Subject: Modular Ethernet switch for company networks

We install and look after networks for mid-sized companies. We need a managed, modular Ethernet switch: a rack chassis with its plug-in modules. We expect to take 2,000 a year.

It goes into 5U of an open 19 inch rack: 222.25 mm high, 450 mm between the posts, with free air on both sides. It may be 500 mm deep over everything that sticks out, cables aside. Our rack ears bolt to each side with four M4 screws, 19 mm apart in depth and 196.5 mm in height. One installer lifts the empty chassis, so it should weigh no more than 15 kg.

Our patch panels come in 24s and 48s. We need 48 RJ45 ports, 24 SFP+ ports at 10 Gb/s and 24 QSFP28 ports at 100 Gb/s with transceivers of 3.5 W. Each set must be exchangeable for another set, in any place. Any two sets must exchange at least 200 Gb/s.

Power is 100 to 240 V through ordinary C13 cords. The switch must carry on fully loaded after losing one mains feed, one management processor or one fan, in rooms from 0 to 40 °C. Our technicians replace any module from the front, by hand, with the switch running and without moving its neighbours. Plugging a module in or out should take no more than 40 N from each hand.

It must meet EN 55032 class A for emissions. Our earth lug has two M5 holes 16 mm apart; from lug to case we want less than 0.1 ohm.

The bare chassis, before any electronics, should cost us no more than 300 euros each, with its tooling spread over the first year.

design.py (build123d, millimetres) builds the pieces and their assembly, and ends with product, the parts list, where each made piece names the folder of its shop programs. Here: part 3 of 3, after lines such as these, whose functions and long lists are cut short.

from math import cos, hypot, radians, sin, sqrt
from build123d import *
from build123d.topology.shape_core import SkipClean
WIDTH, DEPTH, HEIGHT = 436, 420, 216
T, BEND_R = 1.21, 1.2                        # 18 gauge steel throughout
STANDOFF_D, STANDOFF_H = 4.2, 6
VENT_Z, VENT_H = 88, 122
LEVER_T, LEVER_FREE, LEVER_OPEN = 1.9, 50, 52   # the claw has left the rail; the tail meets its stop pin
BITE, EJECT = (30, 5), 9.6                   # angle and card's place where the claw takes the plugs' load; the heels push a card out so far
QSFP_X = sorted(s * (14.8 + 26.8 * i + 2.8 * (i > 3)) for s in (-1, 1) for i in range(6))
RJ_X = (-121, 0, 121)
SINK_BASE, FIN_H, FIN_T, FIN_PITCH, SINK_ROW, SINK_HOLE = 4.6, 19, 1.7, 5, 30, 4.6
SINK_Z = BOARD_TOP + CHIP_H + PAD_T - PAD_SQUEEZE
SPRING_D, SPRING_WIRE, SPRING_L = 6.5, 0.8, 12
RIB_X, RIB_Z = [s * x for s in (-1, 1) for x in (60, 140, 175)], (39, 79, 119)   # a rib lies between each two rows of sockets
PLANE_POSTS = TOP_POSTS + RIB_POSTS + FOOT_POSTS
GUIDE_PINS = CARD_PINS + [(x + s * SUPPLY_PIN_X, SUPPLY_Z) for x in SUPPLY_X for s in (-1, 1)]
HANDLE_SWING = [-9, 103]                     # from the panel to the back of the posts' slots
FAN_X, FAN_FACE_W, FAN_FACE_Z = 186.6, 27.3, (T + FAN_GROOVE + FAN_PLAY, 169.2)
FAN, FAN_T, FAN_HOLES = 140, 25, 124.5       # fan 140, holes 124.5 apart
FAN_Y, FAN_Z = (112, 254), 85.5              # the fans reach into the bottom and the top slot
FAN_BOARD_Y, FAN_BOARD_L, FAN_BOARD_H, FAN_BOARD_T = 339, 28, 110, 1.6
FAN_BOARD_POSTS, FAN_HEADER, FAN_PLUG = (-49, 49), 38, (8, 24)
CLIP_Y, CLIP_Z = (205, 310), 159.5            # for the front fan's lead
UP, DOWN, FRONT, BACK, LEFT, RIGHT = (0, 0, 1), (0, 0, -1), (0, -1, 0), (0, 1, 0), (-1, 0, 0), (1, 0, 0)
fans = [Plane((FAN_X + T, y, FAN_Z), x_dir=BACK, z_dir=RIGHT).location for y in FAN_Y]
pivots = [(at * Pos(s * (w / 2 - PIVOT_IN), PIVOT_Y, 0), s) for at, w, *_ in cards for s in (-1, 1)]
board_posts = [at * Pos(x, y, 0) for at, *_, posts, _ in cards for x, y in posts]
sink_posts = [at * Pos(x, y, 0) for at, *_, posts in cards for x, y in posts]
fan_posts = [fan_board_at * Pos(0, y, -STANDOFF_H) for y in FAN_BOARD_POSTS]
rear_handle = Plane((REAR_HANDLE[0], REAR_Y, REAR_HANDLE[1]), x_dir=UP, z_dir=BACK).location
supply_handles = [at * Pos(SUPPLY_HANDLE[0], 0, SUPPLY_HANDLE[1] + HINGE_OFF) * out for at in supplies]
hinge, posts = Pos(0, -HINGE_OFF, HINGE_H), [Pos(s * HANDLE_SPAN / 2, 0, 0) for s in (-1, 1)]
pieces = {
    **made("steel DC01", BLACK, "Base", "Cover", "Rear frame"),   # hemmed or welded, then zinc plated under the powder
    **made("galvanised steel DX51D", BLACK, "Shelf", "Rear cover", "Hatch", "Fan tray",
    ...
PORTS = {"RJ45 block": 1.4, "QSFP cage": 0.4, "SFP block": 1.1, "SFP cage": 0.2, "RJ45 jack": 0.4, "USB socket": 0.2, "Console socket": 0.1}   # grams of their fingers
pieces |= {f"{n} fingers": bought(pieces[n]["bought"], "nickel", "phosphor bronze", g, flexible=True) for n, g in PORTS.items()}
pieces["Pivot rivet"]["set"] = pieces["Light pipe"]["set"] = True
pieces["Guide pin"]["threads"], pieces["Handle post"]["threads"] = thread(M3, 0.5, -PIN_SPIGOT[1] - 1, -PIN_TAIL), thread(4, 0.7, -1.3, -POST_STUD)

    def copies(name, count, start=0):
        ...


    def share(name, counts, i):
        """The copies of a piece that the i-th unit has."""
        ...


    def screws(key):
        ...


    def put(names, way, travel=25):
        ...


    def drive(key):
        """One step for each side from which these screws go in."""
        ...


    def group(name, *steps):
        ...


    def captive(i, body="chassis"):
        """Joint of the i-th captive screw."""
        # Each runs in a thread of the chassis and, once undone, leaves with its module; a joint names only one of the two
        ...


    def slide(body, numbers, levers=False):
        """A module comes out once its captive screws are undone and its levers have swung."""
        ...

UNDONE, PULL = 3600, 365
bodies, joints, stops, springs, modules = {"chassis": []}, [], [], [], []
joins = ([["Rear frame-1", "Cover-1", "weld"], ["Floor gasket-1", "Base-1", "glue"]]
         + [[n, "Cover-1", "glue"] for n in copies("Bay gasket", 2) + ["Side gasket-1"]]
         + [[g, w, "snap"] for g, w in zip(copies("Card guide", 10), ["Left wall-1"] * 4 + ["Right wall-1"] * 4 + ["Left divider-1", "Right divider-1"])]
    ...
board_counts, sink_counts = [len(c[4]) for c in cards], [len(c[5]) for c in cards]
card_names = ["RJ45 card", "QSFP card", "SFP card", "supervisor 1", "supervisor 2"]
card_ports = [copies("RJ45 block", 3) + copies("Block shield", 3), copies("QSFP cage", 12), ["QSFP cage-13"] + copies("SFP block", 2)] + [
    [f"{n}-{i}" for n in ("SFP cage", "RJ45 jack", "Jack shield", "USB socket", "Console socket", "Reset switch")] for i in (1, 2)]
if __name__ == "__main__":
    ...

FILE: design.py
    for i, (name, ports) in enumerate(zip(card_names, card_ports)):
        if i < 3:
            tray, board, pipes = f"{name[:-5]} carrier-1", f"{name[:-5]} board-1", []
            baffles = [("Long baffle-1", "Short baffle-1", "Long baffle-2")[i]]
            seal, chip, pad, sink = (f"{n}-{i + 1}" for n in ("Card gasket", "Switch chip", "Switch pad", "Switch heat sink"))
        else:
            pipes, baffles = copies("Light pipe", 2, 2 * (i - 3)), []
            tray, board, seal, chip, pad, sink = (f"{n}-{i - 2}" for n in (
                "Supervisor carrier", "Supervisor board", "Supervisor gasket", "Processor", "Processor pad", "Processor heat sink"))
        stands = share("Standoff", board_counts, i) + share("Standoff", [len(board_posts)] + sink_counts, i + 1) + copies("Stop pin", 2, 2 * i)
        soldered = ports + share("Card plug", [2, 2, 2, 1, 1], i) + [chip]
        fittings = (share("Latch spring", [0, 4 * len(QSFP_X), 4, 0, 0], i) + share("Cage heat sink", [0, len(QSFP_X), 1, 0, 0], i)
                    + share("Block contacts", [16 * len(RJ_X), 0, 0, 0, 0], i) + share("Jack contacts", [0, 0, 0, 2, 2], i)
                    + [n.replace("-", " fingers-") for n in ports if n.split("-")[0] in PORTS])
        levers, washers, rivets, ferrules = (copies(n, 2, 2 * i) for n in ("Lever", "Wave washer", "Pivot rivet", "Ferrule"))
        coils, sink_screws = (share(n, sink_counts, i) for n in ("Sink spring", "Sink screw"))
        board_screws = share("Board screw", board_counts, i)
        bodies[name] = [tray, board, seal, pad, sink] + stands + soldered + fittings + pipes + baffles + washers + rivets + ferrules + coils + sink_screws + board_screws
        joins += ([[n, tray, "press"] for n in stands + ferrules] + [[n, board, "solder"] for n in soldered] + [[n, board, "stake"] for n in pipes]
                  + [[n, tray, "stake"] for n in rivets] + [[seal, tray, "glue"], [pad, sink, "glue"]]
                  + [[n, on, "glue"] for n in baffles for on in (board, sink)])
        slide(name, (2 * i, 2 * i + 1), levers=True)
        for k, (at, s) in list(enumerate(pivots))[2 * i:2 * i + 2]:
            joint = f"lever {k + 1}"
            bodies[joint] = [f"Lever-{k + 1}"]
            # Once the screws are undone a lever swings, and its heel pushes the card out as it goes
            joints.append({"name": joint, "type": "hinge", "on": name, "moves": joint, "at": tuple(at.position), "axis": (0, 0, s),
                           "range": [0, LEVER_OPEN], "after": {f"screw {2 * i + n}": UNDONE for n in (1, 2)}, "holds_by": [f"Wave washer-{k + 1}", f"Lever-{k + 1}"]})
            stops.append({"joint": joint, "at": LEVER_OPEN, "between": [f"Lever-{k + 1}", f"Stop pin-{k + 1}"]})
        for coil, at in zip(coils, sink_posts[sum(sink_counts[:i]):]):
            springs.append({"copy": coil, **{end: [name, tuple(at.position + (0, 0, SINK_Z + SINK_BASE + z))] for end, z in (("from", 0), ("to", SPRING_L))}})
        modules += [group(f"{name} board", put(board, UP), put(soldered + fittings, UP), *[put(n, UP) for n in pipes]),
                    group(f"{name} sink", put(sink, UP), put(pad, DOWN)),
                    group(name, put(tray, UP), put(stands, DOWN), put(levers, FRONT, 40), put(washers, UP), put(rivets, UP),
                          *[captive(2 * i + n, name if i < 3 else "chassis") for n in (0, 1)], put(seal, UP),
                          {"put": [f"@{name} board"], "path": [[0, 15, 0], [0, 0, 50]]}, put(board_screws, UP),
                          put(f"@{name} sink", UP, 40), put(coils, UP), put(sink_screws, UP, 40), *[put(n, UP, 40) for n in baffles]),
                    put(f"@{name}", FRONT, PULL)]   # its levers are open, and close as it goes home

    # ---- Supplies
    for i, at in enumerate(supply_handles):
        name, handle = f"supply {i + 1}", f"Supply handle-{i + 1}"
        unit = [f"{n}-{i + 1}" for n in ("Supply", "Supply lamp")] + [
            c for n in ("Cord clip post", "Supply handle post") for c in copies(n, 2, 2 * i)]
        bodies[name], bodies[f"handle {i + 1}"] = unit + copies("Ferrule", 2, 10 + 2 * i), [handle]
        joins += [[n, unit[0], "press"] for n in copies("Ferrule", 2, 10 + 2 * i)]
        slide(name, (10 + 2 * i, 11 + 2 * i))
        joints.append({"name": f"handle {i + 1}", "type": "hinge", "on": name, "moves": f"handle {i + 1}", "at": tuple((at * hinge).position),
                       "axis": LEFT, "range": HANDLE_SWING, "holds_by": "hand"})
        modules += [group(name, put(unit + [handle], UP), captive(10 + 2 * i), captive(11 + 2 * i)), put(f"@{name}", FRONT, PULL)]

    # ---- Fan tray
    fan_stands, plane_stands = (share("Standoff", [len(board_posts + sink_posts), len(fan_posts), len(PLANE_POSTS)], i) for i in (1, 2))
    bodies["fan tray"] = (["Fan tray-1", "Grip-1", "Fan board-1", "Fan plug-1", "Ferrule-15", "Tray gasket-1"] + fan_stands + copies("Fan screw", 8)
                          + [c for n in ("Fan", "Grip screw", "Fan board screw", "Cable clip") for c in copies(n, 2)])
    joins += ([[n, "Fan tray-1", "press"] for n in fan_stands + ["Ferrule-15"]] + [["Fan plug-1", "Fan board-1", "solder"]]
              + [[n, "Fan tray-1", "glue"] for n in copies("Cable clip", 2) + ["Tray gasket-1"]] + [[n, "Backplane frame-1", "press"] for n in plane_stands])
    slide("fan tray", (14,))
    for i, at in enumerate(fans, 1):
        bodies[f"fan {i}"] = [f"Fan rotor-{i}"]
        joints.append({"name": f"fan {i}", "type": "hinge", "on": "fan tray", "moves": f"fan {i}", "at": tuple(at.position), "axis": RIGHT})
    modules += [group("fan board", put("Fan board-1", RIGHT), put("Fan plug-1", RIGHT)),
                group("fan tray", put("Fan tray-1", UP), put(fan_stands, LEFT), captive(14), put("Grip-1", FRONT), put(copies("Grip screw", 2), BACK, 10),
                      *[put([f"Fan-{i}", f"Fan rotor-{i}"], RIGHT, 40) for i in (1, 2)], put(copies("Fan screw", 8), LEFT),
                      put(copies("Cable clip", 2), RIGHT), put("@fan board", RIGHT, 40), put(copies("Fan board screw", 2), RIGHT), put("Tray gasket-1", LEFT)),
                put("@fan tray", FRONT, PULL)]

    # The front fan's lead runs in clips over the rear fan, close to the plate; the rear fan's goes straight to the board
    lead_x, header_x = FAN_X + T + 2.5, FAN_X + STANDOFF_H + FAN_BOARD_T + 6
    runs = {1: [((lead_x, FAN_Y[0] + FAN / 2 - 20, FAN_Z + FAN / 2), (0, 1, 1))] + [((lead_x, y, CLIP_Z), BACK) for y in CLIP_Y]
               + [((lead_x, FAN_Y[1] + FAN / 2, CLIP_Z), BACK), ((header_x + 4, FAN_BOARD_Y - 4, VENT_Z + FAN_HEADER + 12), DOWN)],
            -1: [((header_x + 5, FAN_Y[1] + FAN / 2, VENT_Z - FAN_HEADER - 8), BACK)]}
    fan_leads = [{"d": 2.5, "finish": "black rubber", "through": [["fan tray", at, way] for at, way in run] + [
        ["fan tray", (header_x, FAN_BOARD_Y, VENT_Z + s * FAN_HEADER), LEFT]]} for s, run in runs.items()]

    bodies["rear handle"] = ["Rear handle-1"]   # it lifts the rear cover off, and doesn't carry the switch
    joints.append({"name": "rear handle", "type": "hinge", "on": "chassis", "moves": "rear handle", "at": tuple((rear_handle * hinge).position),
                   "axis": DOWN, "range": HANDLE_SWING, "holds_by": "hand"})

    # ---- Chassis, then the modules
    rail_screws, centre_screws = screws("rails"), screws("centre rail")
    order = [
        put("Base-1", UP), put(copies("Ear nut", 2), LEFT, 5), put(copies("Ear nut", 2, 2), RIGHT, 5), put("Fan rail-1", UP), *drive("fan rail"),
        put("Floor gasket-1", UP),
        group("left wall", put("Left wall-1", UP), put(copies("Card guide", 4), RIGHT), put("Left nut rail-1", LEFT), put(rail_screws[:3], LEFT)),
        put("@left wall", UP, 180),
        group("right wall", put("Right wall-1", UP), put(copies("Card guide", 4, 4), LEFT), put("Right nut rail-1", RIGHT), put(rail_screws[3:], RIGHT)),
        put("@right wall", UP, 180), *drive("rail feet"),
        group("left divider", put("Left divider-1", UP), put("Card guide-9", LEFT)), group("right divider", put("Right divider-1", UP), put("Card guide-10", RIGHT)),
        group("divider", put("Centre nut rail-1", UP), put("@left divider", LEFT), put("@right divider", RIGHT), *drive("centre rail")),
        *[group(f"{side} bay wall", put(f"{side} bay wall-1", UP), put(nuts, BACK, 5)) for side, nuts in (
            ("Left", ["Clinch nut-1"]), ("Middle", copies("Clinch nut", 2, 1)), ("Right", ["Clinch nut-4"]))],
        group("shelf", put("Shelf-1", UP), put(copies("Ear nut", 2, 4), LEFT, 5), put(copies("Ear nut", 2, 6), RIGHT, 5),
              put("Wrist strap socket-1", FRONT), put("Socket washer-1", BACK), put("Socket nut-1", BACK),
              *[put(f"@{side} bay wall", UP, 50) for side in ("Left", "Middle", "Right")], *drive("bays"),
              put("@divider", DOWN, 50), *drive("dividers"), put("Fan rail-2", DOWN), *drive("upper fan rail")),
        put("@shelf", UP, 60), *drive("rail heads"),
        group("frame", put("Backplane frame-1", UP), put(plane_stands, FRONT)), {"put": ["@frame"], "path": [[0, 25, 0], [0, 0, 220]]}, *drive("frame"),
        group("backplane", put("Backplane-1", UP), put(copies("Card socket", 8) + copies("Supply socket", 2) + ["Fan socket-1"], FRONT),
              put(copies("Guide pin", len(GUIDE_PINS)), FRONT), put(copies("Pin nut", len(GUIDE_PINS)), BACK)),
        {"put": ["@backplane"], "path": [[0, 28, 0], [0, 0, 220]]}, put(copies("Backplane rib", len(RIB_Z)), BACK, 50),
        put(copies("Board screw", len(PLANE_POSTS), len(board_posts)), BACK),
        group("cover", put("Cover-1", UP), put("Rear frame-1", DOWN, 220), put("Clinch nut-5", FRONT, 5), put(copies("Bay gasket", 2), DOWN, 220)),
        put("@cover", UP, 220), *drive("cover"), *drive("feet"), {"put": ["Side gasket-1"], "path": [[-12, 0, 0], [0, -30, 0]]},
        group("rear handle", put("Rear handle-1", UP), put(copies("Handle post", 2), FRONT), put("Hinge pin-1", DOWN), put("Hinge pin-2", UP)),
        group("rear cover", put("Rear cover-1", UP), put(copies("Earth nut", 2), FRONT), put(copies("Earth washer", 2), BACK), put(copies("Earth screw", 2), BACK),
              put("@rear handle", BACK), put(copies("Post nut", 2), FRONT), put("Hatch-1", BACK), *drive("hatch")),
        put("@rear cover", BACK), *drive("rear"), *modules]

    def eject(angle, travel):
        return {"move": {"lever 5": angle, "lever 6": angle, "SFP card": travel}, "seconds": 0.35}

    product = {
        "name": "Modular Ethernet switch, 5U", "yearly": 2000, "pieces": pieces, "bodies": bodies, "joins": joins, "joints": joints,
        "stops": stops, "springs": springs, "order": order, "cables": fan_leads,
        "show": [{"move": {"screw 5": UNDONE, "screw 6": UNDONE}, "seconds": 0.7},
                 eject(*BITE), eject(LEVER_OPEN, EJECT), {"move": {"SFP card": 280}, "seconds": 1.3}, {"move": {"SFP card": EJECT}, "seconds": 1.1},
                 eject(*BITE), eject(0, 0), {"move": {"screw 5": 0, "screw 6": 0}, "seconds": 0.5},
                 {"light": True, "move": {"fan 1": 1440, "fan 2": 1440}, "seconds": 1.2, "steady": True}],
        "spec": {"size": [WIDTH, None, HEIGHT], "volts": 230, "watts": 637, "air": {"in": LEFT, "watts": 570, "rise": 15},
                 "mates": [["SFP cage-1", "SFP cage"], ["QSFP cage-1", "QSFP cage"], ["RJ45 block-1", "RJ45 jack"], ["Supply-1", "C14"], ["Fan tray-1", "fan 140 seat"]],
                 "swap": {"pull": FRONT, "grip": "Lever-6", "release": "lever 6", "tools": False, "undo": ["Captive screw-5", "Captive screw-6"]}},
    }
